**Hand-over after the visit to the regional blood and cell-culture centre**

They spin one-litre bottles in our floor centrifuge and want six per run. They need a six-place swinging-bucket rotor, 6 × 1 L. Other centres ask for the same, so plan for 400 a year at a works cost of about €2,500 each.

**Performance**
- The drive allows 4,200 rpm at this size. They need at least 4,500 × g at the bottle's base.
- Buckets must come within 6° of level, so that the pellet settles flat.
- Samples stay at 4 °C through an hour at full speed, with the present motor and cooler.
- Expect 20,000 runs. Opposite loads are matched, but a full bucket may sit beside an empty one.

**What it must fit**
- Bottle: 97 mm across, 167 mm tall, 1.3 kg filled, heel radius 16 mm. It narrows from 145 mm above its base to a 70 mm cap.
- Drive: steel cone, 30° included, 24 mm at its top face, widening to a 36 mm shaft. Four slots for 6 mm keys, open at the top, 18 mm deep. An M12 thread starts at the top face. The centrifuge comes with an 8 mm torque bar, used at 6 N·m.
- Chamber: 620 mm across, with 140 mm free below the cone's top face and 135 mm above it.

**Handling**
- The centrifuge's containment is certified to IEC 61010-2-020 for rotors up to 24 kg empty.
- One person fits the rotor; nothing lifted onto the drive may exceed 13 kg.
- Buckets come out by hand, without tools. Anything covering the bottles lifts off with one hand and under 25 N.

**Cleaning**
- Neutral detergent, 70% ethanol, and steam at 121 °C. No bleach. The bottles are sealed, so the rotor need not be aerosol-tight.

---

## One litre at 4,200 rpm

At 440 rad/s, ω² is 193,400 /s². The bottle's base must lie at 4,500 × 9.81 / 193,400 = 0.228 m or more.

A 1.3 kg bucket with a 1.3 kg bottle is taken at 190 mm radius, a little outside its real centre of mass. It pulls 2.6 × 193,400 × 0.19 = 96 kN, or 48 kN at each side. The soft bottle passes its liquid pressure to the bucket: ½ × 1,000 × 193,400 × (0.254² − 0.114²) = 5 MPa at the floor.

The cases are six full buckets, a full one beside an empty one, and buckets hanging at rest.

## Fitting six buckets round one hub

The buckets hang between six arms. Swung level, their 106 mm mouths reach in to 114 mm radius and pass the arms by 1.5 mm when centred, or about 0.7 mm with the 1 mm of side play taken up; 5 mm further in, they would hit. How much of that gap the arms' bending under uneven loads takes is still to be worked out. This sets the pivots at 158 mm and the bottle's base at 254 mm, which gives about 5,010 × g.

| Question | Chosen | Alternative | Why it loses |
|---|---|---|---|
| Air drag | bowl and lid that turn with the buckets | open arms | bucket feet meet chamber air at 440 × 0.266 = 117 m/s, which heats samples and loads the motor |
| Pivot radius | 158 mm | 190 mm, the chamber's limit | pull rises to 2.6 × 193,400 × 0.222 = 112 kN, for g nobody asked for |
| Bucket metal | aluminium 7075-T6 | stainless, same shape | 3.6 kg each, 22 kg for six; the rotor breaks the 24 kg limit |
| | | titanium | forgings and machining don't suit €2,500 |
| Pivots | one double-ended pin per arm | two stub pins | their angled holes meet only 25 mm deep, too short a hold |
| Lid | loose, held by the spin | clamped by a nut | one more act, and a nut to forget |

## Arms that pull against each other

Each pin pulls its arm outward with 2 × 48 × cos 30° + 14 for its own mass = 97 kN. The arm's end adds about 12 kN. Over the neck, 18 mm wide and 68 mm deep, that is 109,000 / 1,230 = 89 MPa. Opposite arms balance across the hub.

A full bucket beside an empty one pushes sideways with (48 − 23.2) × sin 30° = 12.4 kN. The arms therefore widen to 22 mm at the hub and join in 28 mm radii.

## One pin for two buckets

A 33.97 mm pin crosses each arm in a 34 mm bore. Its two journals are cut 30° off its axis, so each lines up with the journal facing it. The fit slides and is sealed with jointing compound: a press fit would leave the aluminium eye under standing tension in the wet, where 7075-T6 can crack.

A shoulder screw sets the pin along and about its axis. It enters 35° below the outward pull, between the eye's stress peaks. Its head stays 0.3 mm clear of the yoke, so it clamps only the pin.

The journals are 31.9 mm and the seats 32 mm. About 9.5 mm of straight length bears: 48,000 / (9.5 × 31.9) = 158 MPa. That calls for aged 17-4PH pins and grease.

## Hanging a bucket without looking

Facing journals stand 108 mm apart and the bucket's body is 107 mm, so it enters at any twist. Its two side pockets open about 40 mm wide and narrow to the seats, which turns a roughly aligned bucket true as it drops.

The loaded centre of mass lies about 23 mm beyond the pivot: 27 mm for the bucket, about 19 mm for the bottle. With greased friction of 0.12, the bucket stops at sin⁻¹(0.12 × 16 / 23) = 5° from level. Plain journals are therefore drawn, without rolling bearings, but friction above 0.15 could miss the 6°.

The wall is 4.5 mm thick: 5 × 49 / 4.5 = 54 MPa of hoop stress. The floor is 12 mm at its middle, and its underside is coned and rounded to clear the bowl by 2.5 mm through the swing.

## A shell without a latch

Bowl and lid are 2 mm aluminium. Hoop stress at the bowl's rim is 2,680 × 120² = 39 MPa. The lid's 45° flank centres it on that rim, and its lip hangs outside with 1.5 mm of air between.

Spin drives air out through this gap, and the lower pressure inside holds the lid down. Its centre can sink 2.5 mm before the knob's neck stands on the post. At rest, air leaks back and the lid is free.

## Dropping onto the cone

The hub's socket centres on the greased cone, and two 6 mm pins fall into its slots. A post with an M12 stem clamps the yoke, reaching 16 mm into the shaft. If the pins stand on the teeth instead, the rotor rides 17 mm high and the thread can't start.

## Materials and processes at 400 a year

| Piece | Material | Process | What it asks of the shape |
|---|---|---|---|
| Yoke | 7075-T6 | forged, aged, turned, bored, milled, hard anodised | draft on the blank, large roots, straight access to each bore |
| Bucket, 6 | 7075-T6 | forged cup, aged, turned, pockets milled, hard anodised | rounded floor corner, pockets open to the side |
| Trunnion pin, 6 | 17-4PH | turned, journals milled, aged, ground | journals inside the body's diameter, wide roots |
| Bowl, lid | 5052-H32 | spun, anodised | one thickness, round bends, no undercut |
| Post, guide pin | 17-4PH | turned | thread reliefs |
| Knob | brass C360 | turned | neck, groove and bore in one chucking |

Milling the yoke from a solid 400 × 105 mm disc would start with 37 kg for a piece of about 6 kg. Forging saves that metal, and thin arms quench through. The cost aim also favours spun sheet over moulded carbon fibre.

Bought parts:
- six ISO 7379 shoulder screws, 10 × 16, M8, in 17-4PH H900
- two ISO 8745 grooved pins, 6 × 40
- six ISO 7380 M6 × 16 screws
- one DIN 471 circlip, 22 × 1.2

## Order of assembly

1. Press the drive pins into the hub.
2. Slide in the trunnion pins with compound and tighten their screws to 14 N·m, while the arm ends are still open to reach.
3. Screw the bowl under the hub and balance.
4. Fit the guide pin to the post, and the post to the yoke.
5. Grease the journals and hang the buckets.
6. Fix the knob in the lid with its circlip and fit the lid.

## Check against the brief

| Target | Verdict |
|---|---|
| 4,500 × g | met: about 5,010 |
| Within 6° of level | to be tested: about 5° greased; dry journals may stop 10° short, and if greased ones miss too, they need a low-friction coating |
| 4 °C for an hour | to be tested |
| 20,000 runs, mixed loads | missed: the pins need a stronger stop, and then cycle tests |
| Bottle, drive, torque bar | bottle met: 97 mm in a 98 mm bore, 2.7 mm clear of the arms when centred; bar met: 8 mm in an 8.5 mm hole; drive open: cone and thread match and the pins reach 17 mm into the 18 mm slots, but the hub's 36 mm bore must be widened to clear the 36 mm shaft |
| Chamber | met: 555 mm across, 122 mm below the cone's top, 118 mm above |
| 24 kg empty | met: about 21 kg |
| 13 kg onto the drive | met: 11.5 kg without lid and buckets |
| Buckets out by hand | met: 13 N each, no tool |
| Cover under 25 N | met: 18.5 N |
| IEC containment | to be tested with this rotor |
| Cleaning and steam | to be tested, for compound and thread locker too |
| €2,500 | not costed, which must be done before release; it decided against titanium and carbon fibre |

These weak spots remain:
- Local stress at seats and eyes is estimated at up to 0.6 of yield. Bucket and arm sizes leave no room for more metal, so no life is stated before cycle tests.
- With no friction at all in the pin's fit, the shoulder screw would take the whole 12.4 kN, and its neck would come close to yield. A2 or A4 screws must not replace it. Before release it must give way to a stronger stop, sized without help from friction for the 48 × sin 30° = 24 kN that a full bucket beside an empty place brings. The next shoulder screw, 13 mm with M10, gains nothing: its 7.9 mm neck is twice as strong in bending as the present 6.25 mm one, but the load nearly doubles too. A 16 mm screw has more neck, but it takes a 16 mm hole in the 34 mm pin and a recess for a 24 mm head in the eye. Still to be worked out are the stop's form and fit, and whether the pin and the eye, with that metal gone, still bear the 97 kN pull. The model still has the shoulder screws and lacks this stronger stop.
- All six buckets must hang in every run, and journals and cone need fresh grease after washing. With an opposite pair forgotten the rotor still balances and runs up, so before release the arms and their eyes too must be proved for a full bucket's 48 kN on one journal alone; with a single bucket forgotten, the centrifuge must be shown to cut out at low speed.
- The loose lid is not aerosol-tight, and how firmly the air holds it down at speed has to be tested.

design.py (build123d, millimetres) builds the pieces and their assembly, and ends with product, the parts list, where each made piece names the folder of its shop programs. Its other words: bodies: what moves as one, the first standing still; joins: how the copies of a body hold; joints: a tree, each at 0 in the pose drawn; after: joints that move first; holds_by: the pair that keeps a setting, or hand, or load; loose: taken away before the rest moves; order: each copy with the way it comes from, and how far; show: about six seconds of the product at work; comes_out: pulls right out; hosted: borne by the machine named in part_of; part_of: the larger machine; carries: the load of its use; yearly: how many are made in a year; spec: the ratings, loads, sizes and flows of such a product; turn: leaves its place by turning.

FILE: design.py
"""Six-place windshielded swinging-bucket rotor, 6 x 1 L, 4200 rpm."""
from math import acos, atan2, cos, hypot, radians, sin, sqrt, tan

from build123d import *


# Rotor
PLACES = 6
PITCH = 360 / PLACES
HALF = radians(PITCH / 2)  # between a bucket and the arm beside it
R_MIN, R_MAX = 114, 254  # mouth and floor of a swung-out bucket
PIVOT_R, PIVOT_Z = 158, 116
JOURNAL_N, PIN_N = 48000, 14000  # at top speed: half the pull of a full bucket, and a trunnion pin's own
FIRST_PLACE = -76

# Bowl and lid: the sizes are those of the inside, which lies on the mandrel
SHEET = 2
BOWL_R, RIM_Z = 272, 163
SWING_R = BOWL_R - PIVOT_R  # the bowl's corner follows the buckets' swing
HUB_Z, BOWL_HOLE, CROWN_R, TROUGH_R, CROWN_BEND = 47, 50, 52, 100, 12  # raised centre
LID_R, LIP_H, LIP_BEND = 275.5, 20, 4
TOP_R, TOP_H, TOP_BEND = 227.5, 68, 8
LID_H, PAD_R = 70, 20  # the top rises a little to a flat pad under the knob
LEAN, LEAN_WAY = 20.2, 21.5

# Yoke
YOKE_TOP, ARM_W, ARM_R, ROOT_R = 150, 18, 198, 50
ARM_TAPER = radians(1.5)  # each side, from the neck to the hub: a part load bends the arms sideways
ARM_Z = 2 * PIVOT_Z - YOKE_TOP  # underside of the arms
CHEEK = 66  # from a bucket's middle to the faces of the wedges
NECK_ROUND, TIP_ROUND, EDGE_ROUND = 25, 7, 4
HUB_D, HUB_ROUND, SPIGOT_D = 84, 3, BOWL_HOLE - 0.2
SOCKET_D, CONE_D, CONE_ANGLE, CONE_Z, SOCKET_Z = 36, 24, 30, 122, 126  # seat for the centrifuge's drive cone, greased so that it lets go
STEM_HOLE = 12.5
DOWEL_D, DOWEL_L = 6, 40  # grooved pins ISO 8745, drawn without their raised grooves
DRIVE_R, DRIVE_Z = ROOT_R - DOWEL_L, 108  # two of them, driven flush with the hub, lie in the drive cone's four grooves
SCREW_D, SCREW_L, SCREW_HOLE, SCREW_PCD, SCREW_TAP, SCREW_DRILL = 6, 16, 6.6, 66, 16, 20

# Bucket, about its pivot. The bore takes a round-heeled one-litre bottle of 97 x 167;
# to swing past the arms, the bottle narrows from 145 above its base to a cap of 70 at most
BAND_D, MOUTH_D, BEVEL_H, BAND_DOWN, LEAD_D = 124, 106, 17, 14, 103
MOUTH, FLOOR = PIVOT_R - R_MIN, R_MAX - PIVOT_R
BORE, LEAD_H, FLOOR_ROUND = 98, 5, 16
BODY_D, BODY_DOWN, WAIST_ROUND = 107, 44, 30  # the body passes between the journals at any twist
FLOOR_T, FOOT_D, BASE_RISE, BASE_ROUND = 12, 44, 8, 14  # the base is coned to clear the bowl
BOSS_Y, BOSS_W, BOSS_ROUND, BLANK_D = CHEEK - 1, 34, 16, 135  # a flat boss round each seat, within the turned blank
SEAT_D, POCKET_Y, POCKET_DOWN, POCKET_ROUND = 32, 51, 12, 4  # seats, greased in use
FLARE_Y, FLARE_TOP, FLARE_W, FLARE_DOWN = BODY_D / 2 + 0.2, 30, 58, 56  # the way in from below
BREAK = 0.5

# Trunnion pin: a sliding fit, put in wet with jointing compound, so that the eye bears no stress at rest
PIN_HOLE, PIN_D, PIN_R, PIN_L = 34, 33.97, 167, 86
JOURNAL_D, JOURNAL_END, NOSE_ROUND, JOURNAL_ROOT = SEAT_D - 0.1, 54, 1.5, 10  # its end is measured from the bucket's middle

# Lock screw, ISO 7379 10 x 16, M8, tightened to 14 N m on the floor of an H7 seat in the pin: its shoulder sets the pin
# along and about its axis, and bears the side thrust of a full bucket beside an empty one. Heights are from that axis
LOCK_D, LOCK_L, LOCK_M, LOCK_PITCH, LOCK_THREAD, LOCK_NECK_D, LOCK_NECK_L, LOCK_HEAD_D, LOCK_HEAD_H = 10, 16, 8, 1.25, 13, 6.25, 2.8, 16, 7
LOCK_SLANT = 35  # below the pull, between the peaks of stress at the eye's crown and at its side
LOCK_FLOOR, LOCK_TAP, LOCK_DRILL = 9, -6, -8  # in the pin
LOCK_HOLE, LOCK_SINK_D, LOCK_SINK_L, LOCK_SINK_Z = 10.1, 17, 24, LOCK_FLOOR + LOCK_L - 0.3  # in the yoke, which the head just clears
LOCK = Rot(0, 90 + LOCK_SLANT, 0)

# Tie-down post and guide pin
POST_D, POST_H, POST_CHAMFER, BAR_HOLE, BAR_DOWN, BAR_WAY = 38, 48, 1, 8.5, 18.5, 20
STEM_D, STEM_L, STEM_PITCH, THREAD_L, RELIEF_D, RELIEF_W = 12, 44, 1.75, 18, 9.4, 4  # M12 into the drive shaft, out of reach while the pins are perched
GUIDE_D, GUIDE_H = 9.8, 42
FLATS, FLATS_Z, FLATS_H = 8, 2, 6  # for a spanner
STUD_D, STUD_L, STUD_RELIEF_D, STUD_RELIEF_W, STUD_TAP, STUD_DRILL = 6, 9, 4.5, 2, 10.5, 12  # M6

# Knob and its circlip, DIN 471 22 x 1.2
HEAD_D, HEAD_T, HEAD_ROUND, KNOB_H, KNOB_D, KNOB_ROUND, KNOB_BORE = 51, 4, 1.5, 26.5, 30, 3, 10
NECK_D, NECK_L, SINK_D, LID_HOLE = 22, 13, 17, 22.2  # at speed the lid sinks until the neck stands on the post
GROOVE_DOWN = SHEET + 0.2
CLIP_GROOVE, GROOVE_W, CLIP_T, CLIP_B, CLIP_LUG, CLIP_WIDE, CLIP_GAP, CLIP_HOLE = 21, 1.3, 1.2, 2.8, 4.2, 4, 3.6, 2

UP = (Align.CENTER, Align.CENTER, Align.MIN)
DOWN = (Align.CENTER, Align.CENTER, Align.MAX)


def corner(sketch, x, y):
    """The sketch's corner at x, y."""
    return sketch.vertices().sort_by_distance((x, y, 0))[0]


def bowl_line():
    """The inside of the bowl, from its centre hole to its rim."""
    with BuildLine() as line:
        FilletPolyline((BOWL_HOLE / 2, HUB_Z), (CROWN_R, HUB_Z), (TROUGH_R, SHEET), (PIVOT_R, SHEET), radius=CROWN_BEND)
        RadiusArc((PIVOT_R, SHEET), (BOWL_R, PIVOT_Z), -SWING_R)
        Line((BOWL_R, PIVOT_Z), (BOWL_R, RIM_Z))
    return line.wire()


def lid_line():
    """The inside of the lid, from its centre hole to its lip."""
    with BuildLine() as line:
        Polyline((LID_HOLE / 2, LID_H), (PAD_R, LID_H), (TOP_R, TOP_H), (LID_R, LIP_H), (LID_R, 0))
        fillet(corner(line, TOP_R, TOP_H), TOP_BEND)
        fillet(corner(line, LID_R, LIP_H), LIP_BEND)
    return line.wire()


def make_bowl():
    inside = bowl_line()
    with BuildPart() as bowl:
        with BuildSketch(Plane.XZ):
            make_face(inside.offset_2d(SHEET, side=Side.RIGHT).edges())
        revolve(axis=Axis.Z)
        with Locations((0, 0, HUB_Z)), PolarLocations(SCREW_PCD / 2, PLACES, PITCH / 2):
            Hole(SCREW_HOLE / 2, SHEET)
    return bowl.part


def make_lid():
    inside = lid_line()
    with BuildPart() as lid:
        with BuildSketch(Plane.XZ):
            make_face(inside.offset_2d(SHEET, side=Side.LEFT).edges())
        revolve(axis=Axis.Z)
    return lid.part


def arm_corners(grow=0):
    """Root, neck and tip corner of an arm that lies along x, grown all round by grow: x, y and the radius of each."""
    lean, cheek, end = tan(ARM_TAPER), CHEEK - grow, ARM_R + grow
    wide = ARM_W / 2 + lean * (CHEEK + ARM_W / 2 * cos(HALF)) / sin(HALF) + grow / cos(ARM_TAPER)  # of its side, run on to the axis
    root, neck = [(wide + off / cos(HALF)) / (tan(HALF) + lean) for off in (0, cheek)]
    root_round = (ROOT_R + grow - root / cos(HALF)) / (1 / sin(HALF + ARM_TAPER) - 1)
    return [(root, wide - lean * root, root_round), (neck, wide - lean * neck, NECK_ROUND - grow),
            (end, (end * sin(HALF) - cheek) / cos(HALF), TIP_ROUND + grow)]


def yoke_outline(grow=0):
    """Six arms with wedge ends; a bucket's place lies on +x."""
    side = arm_corners(grow)
    half = [(x, -y, r) for x, y, r in side] + side[:0:-1]
    corners = [(*tuple(Vector(x, y).rotate(Axis.Z, (k + 0.5) * PITCH))[:2], r) for k in range(PLACES) for x, y, r in half]
    with BuildSketch() as star:
        Polygon(*[(x, y) for x, y, _ in corners], align=None)
        for x, y, radius in corners:
            fillet(corner(star, x, y), radius)
    return star.sketch


def socket_line():
    """Radius and height of the drive socket's corners, from its mouth upward."""
    cone = (SOCKET_D - CONE_D) / 2 / tan(radians(CONE_ANGLE / 2))
    return [(SOCKET_D / 2 + 2, HUB_Z - SHEET), (SOCKET_D / 2, HUB_Z - SHEET + 2), (SOCKET_D / 2, CONE_Z - cone),
            (CONE_D / 2, CONE_Z), (CONE_D / 2, SOCKET_Z), (STEM_HOLE / 2, SOCKET_Z), (STEM_HOLE / 2, YOKE_TOP)]


def make_yoke():
    outline = yoke_outline()
    with BuildPart() as yoke:
        with BuildSketch(Plane.XY.offset(ARM_Z)):
            add(outline)
        extrude(amount=YOKE_TOP - ARM_Z)
        fillet(yoke.edges().filter_by(Plane.XY), EDGE_ROUND)
        with BuildSketch(Plane.XZ) as hub:  # hub, with a spigot that centres the bowl
            Polygon((0, HUB_Z - SHEET), (SPIGOT_D / 2, HUB_Z - SHEET), (SPIGOT_D / 2, HUB_Z), (HUB_D / 2, HUB_Z),
                    (HUB_D / 2, ARM_Z), (HUB_D / 2 + HUB_ROUND + BREAK, ARM_Z), (0, PIVOT_Z), align=None)
            fillet(corner(hub, HUB_D / 2, ARM_Z), HUB_ROUND)
        revolve(axis=Axis.Z)
        with BuildSketch(Plane.YZ):
            Polygon((0, YOKE_TOP), (0, HUB_Z - SHEET), *socket_line(), align=None)
        revolve(axis=Axis.Z, mode=Mode.SUBTRACT)
        with Locations((0, 0, PIVOT_Z)), PolarLocations(PIN_R, PLACES, PITCH / 2):
            Cylinder(PIN_HOLE / 2, PIN_L, rotation=(90, 0, 0), mode=Mode.SUBTRACT)
            with Locations(LOCK):
                Cylinder(LOCK_HOLE / 2, LOCK_SINK_Z, align=UP, mode=Mode.SUBTRACT)
            with Locations(LOCK * Pos(0, 0, LOCK_SINK_Z)):
                Cylinder(LOCK_SINK_D / 2, LOCK_SINK_L, align=UP, mode=Mode.SUBTRACT)
        with Locations((0, 0, DRIVE_Z)), PolarLocations(DRIVE_R, 2):
            Cylinder(DOWEL_D / 2, ROOT_R, rotation=(0, 90, 0), align=UP, mode=Mode.SUBTRACT)
        with Locations((0, 0, HUB_Z)), PolarLocations(SCREW_PCD / 2, PLACES, PITCH / 2):  # M6 for the bowl
            Cylinder(SCREW_D / 2, SCREW_TAP, align=UP, mode=Mode.SUBTRACT)
            Cylinder((SCREW_D - 1) / 2, SCREW_DRILL, align=UP, mode=Mode.SUBTRACT)
    return yoke.part


def bucket_side():
    """Radius and height of the turned blank's corners, from the foot to the rim; the bevel and the taper run on over the bosses."""
    base, past = -FLOOR - FLOOR_T, BLANK_D - BAND_D
    return [(FOOT_D / 2, base), (BODY_D / 2, base + BASE_RISE), (BODY_D / 2, -BODY_DOWN),
            (BLANK_D / 2, past * (BODY_DOWN - BAND_DOWN) / (BAND_D - BODY_D) - BAND_DOWN),
            (BLANK_D / 2, MOUTH - BEVEL_H - past * BEVEL_H / (BAND_D - MOUTH_D)), (MOUTH_D / 2, MOUTH)]


def boss_foot():
    """Where a boss's flank runs into the round band."""
    turn = atan2(BOSS_Y, BOSS_W / 2) - acos(BAND_D / 2 / hypot(BOSS_W / 2, BOSS_Y))
    return BAND_D / 2 * cos(turn), BAND_D / 2 * sin(turn)


def band_outline():
    """The round band with its two bosses."""
    x, y = boss_foot()
    with BuildSketch() as band:
        with BuildLine():
            for k in (1, -1):
                RadiusArc((k * x, -k * y), (k * x, k * y), -BAND_D / 2)
                FilletPolyline((x, k * y), (BOSS_W / 2, k * BOSS_Y), (-BOSS_W / 2, k * BOSS_Y), (-x, k * y), radius=BOSS_ROUND)
        make_face()
    return band.sketch


def make_bucket():
    side, band = bucket_side(), band_outline()
    with BuildPart() as bucket:
        with BuildSketch(Plane.XZ) as wall:
            Polygon((0, -FLOOR - FLOOR_T), *side, (LEAD_D / 2, MOUTH), (BORE / 2, MOUTH - LEAD_H), (BORE / 2, -FLOOR), (0, -FLOOR), align=None)
            for place, radius in ((side[1], BASE_ROUND), (side[2], WAIST_ROUND), ((BORE / 2, -FLOOR), FLOOR_ROUND)):
                fillet(corner(wall, *place), radius)
        revolve(axis=Axis.Z)
        extrude(band, amount=R_MAX, both=True, mode=Mode.INTERSECT)
        with BuildSketch(Plane.XZ.offset(POCKET_Y), mode=Mode.PRIVATE) as seat, Locations((0, -POCKET_DOWN / 2)):
            SlotCenterToCenter(POCKET_DOWN, SEAT_D, rotation=90)
        with BuildSketch(Plane.XZ.offset(FLARE_Y), mode=Mode.PRIVATE) as flare:  # finds the journal
            Polygon((FLARE_TOP / 2, 0), (-FLARE_TOP / 2, 0), (-FLARE_W / 2, -FLARE_DOWN), (FLARE_W / 2, -FLARE_DOWN), align=None)
        for outline in (seat, flare):
            pocket = extrude(outline.sketch, amount=CHEEK - POCKET_Y, mode=Mode.PRIVATE)
            pocket = pocket.fillet(POCKET_ROUND, pocket.faces().sort_by(Axis.Y)[-1].edges())
            add([pocket, pocket.mirror(Plane.XZ)], mode=Mode.SUBTRACT)
    return bucket.part


def journal_plane():
    """On the trunnion pin (axis y, +x outward): the end face of its +y journal, z along the bucket's pivot."""
    end = Vector(PIVOT_R, -JOURNAL_END).rotate(Axis.Z, PITCH / 2) - Vector(PIN_R, 0)
    return Plane(end, x_dir=(cos(HALF), sin(HALF), 0), z_dir=(-sin(HALF), cos(HALF), 0))


def make_trunnion_pin():
    end, length, beyond = journal_plane(), BOSS_Y - JOURNAL_END, JOURNAL_D / 2 + 2 * JOURNAL_ROOT
    with BuildPart() as pin:
        Cylinder(PIN_D / 2, PIN_L / 2, rotation=(-90, 0, 0), align=UP)
        with BuildSketch(Plane(end.origin, x_dir=end.x_dir, z_dir=-end.y_dir)) as waste:  # leaves the journal and its wide root
            with BuildLine():
                Polyline((beyond, -length), (beyond, PIN_D), (0, PIN_D), (0, 0), (JOURNAL_D / 2, 0), (JOURNAL_D / 2, -length))
                TangentArc((JOURNAL_D / 2, -length), (beyond, -length), tangent=(0, -1))
            make_face()
            fillet(corner(waste, JOURNAL_D / 2, 0), NOSE_ROUND)
        revolve(axis=Axis(end.origin, end.z_dir), mode=Mode.SUBTRACT)
        mirror(about=Plane.XZ)
        for d, floor in ((LOCK_D, LOCK_FLOOR), (LOCK_M, LOCK_TAP), (LOCK_M - LOCK_PITCH, LOCK_DRILL)):
            with Locations(LOCK * Pos(0, 0, floor)):
                Cylinder(d / 2, PIN_D, align=UP, mode=Mode.SUBTRACT)
    return pin.part


def make_post():
    relief = THREAD_L - STEM_L
    with BuildPart() as post:
        with BuildSketch(Plane.XZ) as side:
            Polygon((0, -STEM_L), (STEM_D / 2, -STEM_L), (STEM_D / 2, relief), (RELIEF_D / 2, relief), (RELIEF_D / 2, relief + RELIEF_W),
                    (STEM_D / 2, relief + RELIEF_W), (STEM_D / 2, 0), (POST_D / 2, 0), (POST_D / 2, POST_H), (0, POST_H), align=None)
            chamfer(side.vertices().group_by(Axis.X)[-1], POST_CHAMFER)
            chamfer(corner(side, STEM_D / 2, -STEM_L), (STEM_D - RELIEF_D) / 2)
        revolve(axis=Axis.Z)
        with Locations((0, 0, POST_H)):  # M6 for the guide pin
            Hole(STUD_D / 2, STUD_TAP)
            Hole((STUD_D - 1) / 2, STUD_DRILL)
        with Locations((0, 0, POST_H - BAR_DOWN)):  # for a torque bar of 8
            Cylinder(BAR_HOLE / 2, POST_D, rotation=(0, 90, 0), mode=Mode.SUBTRACT)
    return post.part


def make_guide_pin():
    tip = GUIDE_D / 2
    with BuildPart() as pin:
        with BuildSketch(Plane.XZ) as side:
            with BuildLine():
                Polyline((0, GUIDE_H), (0, -STUD_L), (STUD_D / 2, -STUD_L), (STUD_D / 2, -STUD_RELIEF_W), (STUD_RELIEF_D / 2, -STUD_RELIEF_W),
                         (STUD_RELIEF_D / 2, 0), (tip, 0), (tip, GUIDE_H - tip))
                RadiusArc((tip, GUIDE_H - tip), (0, GUIDE_H), -tip)
            make_face()
            chamfer(corner(side, STUD_D / 2, -STUD_L), (STUD_D - STUD_RELIEF_D) / 2)
        revolve(axis=Axis.Z)
        with Locations((0, 0, FLATS_Z)), PolarLocations(FLATS, 2):
            Box(FLATS, GUIDE_D, FLATS_H, align=UP, mode=Mode.SUBTRACT)
    return pin.part


def make_knob():
    under = KNOB_H - HEAD_T
    with BuildPart() as knob:
        with BuildSketch(Plane.XZ) as side:
            Polygon((KNOB_BORE / 2, -NECK_L), (NECK_D / 2, -NECK_L), (NECK_D / 2, 0), (KNOB_D / 2, 0), (KNOB_D / 2, under),
                    (HEAD_D / 2, under), (HEAD_D / 2, KNOB_H), (KNOB_BORE / 2, KNOB_H), align=None)
            fillet(side.vertices().group_by(Axis.X)[-1], HEAD_ROUND)
            fillet(corner(side, KNOB_D / 2, under), KNOB_ROUND)
            chamfer(corner(side, KNOB_BORE / 2, -NECK_L), (SINK_D - KNOB_BORE) / 2)  # finds the guide pin
            chamfer([corner(side, NECK_D / 2, -NECK_L), corner(side, KNOB_BORE / 2, KNOB_H)], BREAK)
            with Locations((CLIP_GROOVE / 2, -GROOVE_DOWN)):
                Rectangle(NECK_D, GROOVE_W, align=(Align.MIN, Align.MAX), mode=Mode.SUBTRACT)
        revolve(axis=Axis.Z)
    return knob.part


def make_clip_ring():
    inner = CLIP_GROOVE / 2  # it sits on the groove's floor
    across = CLIP_GAP / 2 + CLIP_WIDE / 2  # from the middle to a plier hole
    with BuildPart() as ring:
        with BuildSketch() as flat:
            with Locations((0, 0.2 * CLIP_B)):
                Circle(inner + 0.8 * CLIP_B)  # off centre: the ring thins towards its lugs
            with Locations((-across, -0.6 * inner), (across, -0.6 * inner)):
                Rectangle(CLIP_WIDE, inner + CLIP_LUG, align=(Align.CENTER, Align.MAX))
            Circle(inner + CLIP_LUG, mode=Mode.INTERSECT)
            Circle(inner, mode=Mode.SUBTRACT)
            Rectangle(CLIP_GAP, inner + 2 * CLIP_LUG, align=(Align.CENTER, Align.MAX), mode=Mode.SUBTRACT)
            fillet(flat.vertices(), 0.15 * CLIP_B)
            down = sqrt((inner + CLIP_LUG - CLIP_HOLE) ** 2 - across**2)
            with Locations((-across, -down), (across, -down)):
                Circle(CLIP_HOLE / 2, mode=Mode.SUBTRACT)  # for the pliers
        extrude(amount=CLIP_T)
    return ring.part


def make_grooved_pin():
    with BuildPart() as pin:
        Cylinder(DOWEL_D / 2, DOWEL_L, align=UP)
        chamfer(pin.edges().filter_by(GeomType.CIRCLE), BREAK)
    return pin.part


def make_lock_screw():
    with BuildPart() as screw:  # the face under the head lies on z = 0
        Cylinder(LOCK_HEAD_D / 2, LOCK_HEAD_H, align=UP)
        for d, length in ((LOCK_D, LOCK_L), (LOCK_NECK_D, LOCK_L + LOCK_NECK_L)):
            Cylinder(d / 2, length, align=DOWN)
        with Locations((0, 0, -LOCK_L - LOCK_NECK_L)):
            Cylinder(LOCK_M / 2, LOCK_THREAD - LOCK_NECK_L, align=DOWN)
        chamfer([screw.edges().sort_by(Axis.Z)[k] for k in (0, -1)], BREAK)
        with BuildSketch(Plane.XY.offset(LOCK_HEAD_H)):
            RegularPolygon(2.5, 6, major_radius=False)
        extrude(amount=-4.2, mode=Mode.SUBTRACT)
    return screw.part


def make_bowl_screw():
    with BuildPart() as screw:  # ISO 7380
        Cylinder(10.5 / 2, 3.3, align=UP)
        fillet(screw.edges().sort_by(Axis.Z)[-1], 2.8)
        Cylinder(SCREW_D / 2, SCREW_L, align=DOWN)
        with BuildSketch(Plane.XY.offset(3.3)):
            RegularPolygon(2, 6, major_radius=False)
        extrude(amount=-2.1, mode=Mode.SUBTRACT)
    return screw.part


# Places
ROTOR = Rot(0, 0, FIRST_PLACE)
PIVOTS = [ROTOR * Rot(0, 0, k * PITCH) * Pos(PIVOT_R, 0, PIVOT_Z) for k in range(PLACES)]
ARMS = [ROTOR * Rot(0, 0, (k + 0.5) * PITCH) for k in range(PLACES)]
EYES = [arm * Pos(PIN_R, 0, PIVOT_Z) for arm in ARMS]
FLIP = Rot(180, 0, 0)

LEAN_Z = (LID_R + SHEET) * sin(radians(LEAN))
CHORD = (RIM_Z - LEAN_Z) / sin(radians(LEAN))
LEAN_OFF = CHORD * cos(radians(LEAN)) + sqrt((BOWL_R + SHEET) ** 2 - LID_R**2 + CHORD**2)
LID = Rot(0, 0, LEAN_WAY) * Pos(-LEAN_OFF, 0, LEAN_Z) * Rot(0, -LEAN, 0)
SEATED_Z = RIM_Z - LIP_H - (LID_R - BOWL_R - SHEET) * (TOP_H - LIP_H) / (LID_R - TOP_R)
DROP = 0.5 / tan(radians(LEAN / 2))
CARRY = Rot(0, 0, LEAN_WAY) * Pos(DROP * (SEATED_Z - LEAN_Z) - LEAN_OFF / 2, 0, (SEATED_Z + LEAN_Z) / 2 - DROP * LEAN_OFF)
LID_LIFT, BUCKET_LIFT = 180, 160
SWING_IN = 35  # tipped inward by hand, a bucket meets the yoke
UNSCREW = round(360 * (CONE_Z - YOKE_TOP + STEM_L) / STEM_PITCH)  # degrees until the stem leaves the drive shaft

if __name__ == "__main__":
    bucket, trunnion, grooved_pin, bowl_screw, lock_screw = make_bucket(), make_trunnion_pin(), make_grooved_pin(), make_bowl_screw(), make_lock_screw()
    assembly = Compound(children=[
        ROTOR * make_yoke(),  # Yoke-1
        ROTOR * make_bowl(),  # Bowl-1
        *[arm * Pos(SCREW_PCD / 2, 0, HUB_Z - SHEET) * FLIP * bowl_screw for arm in ARMS],  # Bowl screw
        *[ROTOR * Pos(0, 0, DRIVE_Z) * Rot(0, way, 0) * Pos(0, 0, DRIVE_R) * grooved_pin for way in (90, -90)],  # Drive pin
        *[eye * trunnion for eye in EYES],  # Trunnion pin
        *[eye * LOCK * Pos(0, 0, LOCK_FLOOR + LOCK_L) * lock_screw for eye in EYES],  # Lock screw
        *[pivot * bucket for pivot in PIVOTS],  # Bucket
        Pos(0, 0, YOKE_TOP) * Rot(0, 0, BAR_WAY) * make_post(),  # Post-1
        Pos(0, 0, YOKE_TOP + POST_H) * make_guide_pin(),  # Guide pin-1
        LID * make_lid(),  # Lid-1
        LID * Pos(0, 0, LID_H + SHEET) * make_knob(),  # Knob-1
        LID * Pos(0, 0, LID_H + SHEET - GROOVE_DOWN - CLIP_T) * make_clip_ring(),  # Circlip-1
    ])


def spot(place, x, y, z):
    """A point of a place, in the product's frame."""
    return list((place * Pos(x, y, z)).position)


def way(place, x, y, z):
    """A direction of a place, in the product's frame."""
    return list((place * Pos(x, y, z)).position - place.position)


NUMBERS = range(1, PLACES + 1)
SWUNG = {f"swing {n}.turn": 90 for n in NUMBERS}
HANGING = dict.fromkeys(SWUNG, 0)
BY_BUCKET = {"grip": "Bucket-1", "hold": "Yoke-1", "source": "worked"}
BY_KNOB = {"grip": "Knob-1", "at": spot(LID, 0, 0, LID_H + KNOB_H / 2), "hold": "Bowl-1", "source": "worked"}
ON_JOURNALS = [["Bucket-1", "Trunnion pin-1"], ["Bucket-1", f"Trunnion pin-{PLACES}"], "grease"]

product = {
    "name": "Six-place swinging-bucket centrifuge rotor, 6 x 1 L",
    "yearly": 400,
    "part_of": "floor centrifuge",
    "pieces": {
        "Yoke": {"folder": "yoke", "material": "aluminium 7075-T6", "finish": "#3c3d44 anodised aluminium"},
        "Bowl": {"folder": "bowl", "material": "aluminium 5052-H32", "finish": "#d2a468 anodised aluminium"},
        "Lid": {"folder": "lid", "material": "aluminium 5052-H32", "finish": "#0a8cc8 anodised aluminium"},
        "Bucket": {"folder": "bucket", "material": "aluminium 7075-T6", "finish": "#123f86 anodised aluminium"},
        "Trunnion pin": {"folder": "trunnion_pin", "material": "stainless steel 17-4PH", "finish": "stainless steel",
                         "threads": [{"male": False, "d": LOCK_M, "pitch": LOCK_PITCH, "from": spot(LOCK, 0, 0, LOCK_FLOOR), "to": spot(LOCK, 0, 0, LOCK_TAP)}]},
        "Post": {"folder": "post", "material": "stainless steel 17-4PH", "finish": "polished stainless steel",
                 "threads": [{"male": False, "d": STUD_D, "pitch": 1, "from": [0, 0, POST_H], "to": [0, 0, POST_H - STUD_TAP]},
                             {"male": True, "d": STEM_D, "pitch": STEM_PITCH, "from": [0, 0, THREAD_L - STEM_L], "to": [0, 0, -STEM_L]}]},
        "Guide pin": {"folder": "guide_pin", "material": "stainless steel 17-4PH", "finish": "polished stainless steel",
                      "threads": [{"male": True, "d": STUD_D, "pitch": 1, "from": [0, 0, -STUD_RELIEF_W], "to": [0, 0, -STUD_L]}]},
        "Knob": {"folder": "knob", "material": "brass C360", "finish": "polished brass"},
        "Circlip": {"bought": "shaft circlip DIN 471 22 x 1.2, groove 21 x 1.3", "material": "stainless spring steel 301", "finish": "stainless steel", "grams": 1.5},
        "Drive pin": {"bought": "half-length taper grooved pin ISO 8745 6 x 40, stainless A1", "material": "stainless steel 303", "finish": "stainless steel", "grams": 8.9},
        "Lock screw": {"bought": "shoulder screw 10 x 16, M8, ISO 7379, stainless 17-4PH H900", "material": "stainless steel 17-4PH", "finish": "stainless steel", "grams": 24.5,
                       "threads": [{"male": True, "d": LOCK_M, "pitch": LOCK_PITCH, "from": [0, 0, -LOCK_L - LOCK_NECK_L], "to": [0, 0, -LOCK_L - LOCK_THREAD]}]},
        "Bowl screw": {"bought": "ISO7380 M6x16", "material": "stainless steel 304", "finish": "stainless steel"},
    },
    "bodies": {"rotor": ["Yoke-1", "Bowl-1"], "post": ["Post-1", "Guide pin-1"], "lid": ["Lid-1", "Knob-1", "Circlip-1"],
               **{f"bucket {n}": [f"Bucket-{n}"] for n in NUMBERS}},
    "joins": [*[[f"Drive pin-{n}", "Yoke-1", "press"] for n in (1, 2)], ["Circlip-1", "Knob-1", "snap"]],
    "joints": [
        {"name": "lid", "type": "turn-slide", "on": "rotor", "moves": "lid", "at": list(CARRY.position), "axis": [0, 0, 1], "about": way(CARRY, 0, 1, 0),
         "range": {"slide": [0, LID_LIFT], "turn": [0, LEAN]}, "after": {"lid.slide": LID_LIFT}, "loose": True},
        {"name": "tie-down", "type": "screw", "on": "rotor", "moves": "post", "at": [0, 0, YOKE_TOP], "axis": [0, 0, 1], "pitch": STEM_PITCH,
         "range": [0, UNSCREW], "hosted": True, "comes_out": True},
        # No stop ends the outward swing: the spin holds a bucket level, and a hand can tip it on until it slides off
        *[{"name": f"swing {n}", "type": "turn-slide", "on": "rotor", "moves": f"bucket {n}", "at": list(pivot.position), "axis": [0, 0, 1], "about": way(pivot, 0, -1, 0),
           "range": {"slide": [0, BUCKET_LIFT], "turn": [-SWING_IN, 90]}, "comes_out": True, "holds_by": "load"} for n, pivot in zip(NUMBERS, PIVOTS)],
    ],
    "order": [
        {"put": ["Yoke-1"]},
        *[{"put": [f"Drive pin-{n}"], "from": way(ROTOR, side, 0, 0), "travel": ARM_R} for n, side in ((1, 1), (2, -1))],
        *[{"put": [f"Trunnion pin-{n}"], "from": way(arm, 0, 1, 0), "travel": ARM_R} for n, arm in zip(NUMBERS, ARMS)],
        *[{"put": [f"Lock screw-{n}"], "from": way(eye * LOCK, 0, 0, 1), "travel": 50} for n, eye in zip(NUMBERS, EYES)],
        {"put": ["Bowl-1"], "from": [0, 0, -1], "travel": RIM_Z},
        {"put": [f"Bowl screw-{n}" for n in NUMBERS], "from": [0, 0, -1], "travel": 70},
        {"group": "post", "steps": [{"put": ["Post-1"]}, {"put": ["Guide pin-1"], "from": [0, 0, 1], "travel": 20}]},
        {"put": ["@post"], "from": [0, 0, 1], "travel": 60},
        {"put": [f"Bucket-{n}" for n in NUMBERS], "from": [0, 0, 1], "travel": BUCKET_LIFT},
        {"group": "lid", "steps": [{"put": ["Lid-1"]}, {"put": ["Knob-1"], "from": way(LID, 0, 0, 1), "travel": 30},
                                   {"put": ["Circlip-1"], "from": way(LID, 0, 0, -1), "travel": 30}]},
        {"put": ["@lid"], "from": [0, 0, 1], "travel": LID_LIFT},
    ],
    "show": [
        {"move": {"lid.slide": LID_LIFT}, "seconds": 0.6},
        {"move": {"swing 2.slide": BUCKET_LIFT}, "seconds": 0.6},
        {"move": {"swing 2.slide": 0}, "seconds": 0.6},
        {"move": SWUNG, "seconds": 1.5},
        {"move": HANGING, "seconds": 1},
        {"move": {"lid.turn": LEAN}, "seconds": 0.8},
        {"move": {"lid.slide": 0}, "seconds": 0.8},
        {"move": SWUNG, "seconds": 0.5},
    ],
    "carries": [{"on": [f"Bucket-{n}"], "newtons": 14} for n in NUMBERS],  # at rest; at top speed a bucket lies level, and its pull on the pins stands under "loads"
    "spec": {
        "rpm": 4200, "rcf": 5020, "grams": 21000, "mates": [],
        "wetted": ["Bucket-1", "Bowl-1", "Lid-1", "Yoke-1"],  # by spills and washing only: the sample stays in its bottle
        "meets": ["water", "ethanol", "autoclave"], "range_c": [2, 121],
        "loads": [{"on": f"Trunnion pin-{n}", "newtons": round(2 * JOURNAL_N * cos(HALF) + PIN_N), "way": way(arm, 1, 0, 0)} for n, arm in zip(NUMBERS, ARMS)],
        "acts": [
            {"act": "lower the rotor, without lid and buckets, onto its drive", "mate": "drive shaft", "grip": "Yoke-1",
             "at": spot(ARMS[0], 85, 0, YOKE_TOP - 10), "curve": [[0, -113], [CONE_Z - HUB_Z, -113]], "source": "worked"},
            {"act": "rotor fix", "joint": "tie-down", "from": UNSCREW, "to": 0, "grip": "Post-1", "at": [0, 0, YOKE_TOP + POST_H - BAR_DOWN],
             "hold": "Yoke-1", "by": [["Post-1", "Yoke-1"], "thread of the drive shaft"], "curve": [[UNSCREW, 30], [30, 30], [0, 6000]], "source": "worked"},
            {"act": "bucket hang", "joint": "swing 1.slide", "from": BUCKET_LIFT, "to": 0, **BY_BUCKET, "by": ON_JOURNALS,
             "at": spot(PIVOTS[0], (BORE + BAND_D) / 4, 0, MOUTH - BEVEL_H - 5), "curve": [[BUCKET_LIFT, -12.7], [0, -12.7]]},
            {"act": "tip a bucket to see it fall back", "joint": "swing 1.turn", "from": 0, "to": 30, **BY_BUCKET, "by": ON_JOURNALS,
             "at": spot(PIVOTS[0], -(BORE + MOUTH_D) / 4, 0, MOUTH), "curve": [[0, 0.3], [15, 1.6], [30, 2.9]]},
            {"act": "load a full bottle", "mate": "1 L centrifuge bottle", **BY_BUCKET, "at": spot(PIVOTS[0], 0, 0, MOUTH), "curve": [[0, -12], [MOUTH + FLOOR, -12]]},
            {"act": "lift", "joint": "lid.slide", "from": 0, "to": LID_LIFT, **BY_KNOB, "curve": [[0, 18.5], [LID_LIFT, 18.5]]},
            {"act": "carry the lid over its pin", "joint": "lid.turn", "from": 0, "to": LEAN, **BY_KNOB, "curve": [[0, 5], [LEAN, -1]]},
            {"act": "lower the lid onto the bowl", "joint": "lid.slide", "from": LID_LIFT, "to": 0, **BY_KNOB, "by": [["Knob-1", "Guide pin-1"]],
             "curve": [[LID_LIFT, -18.5], [0, -18.5]]},
        ],
    },
}
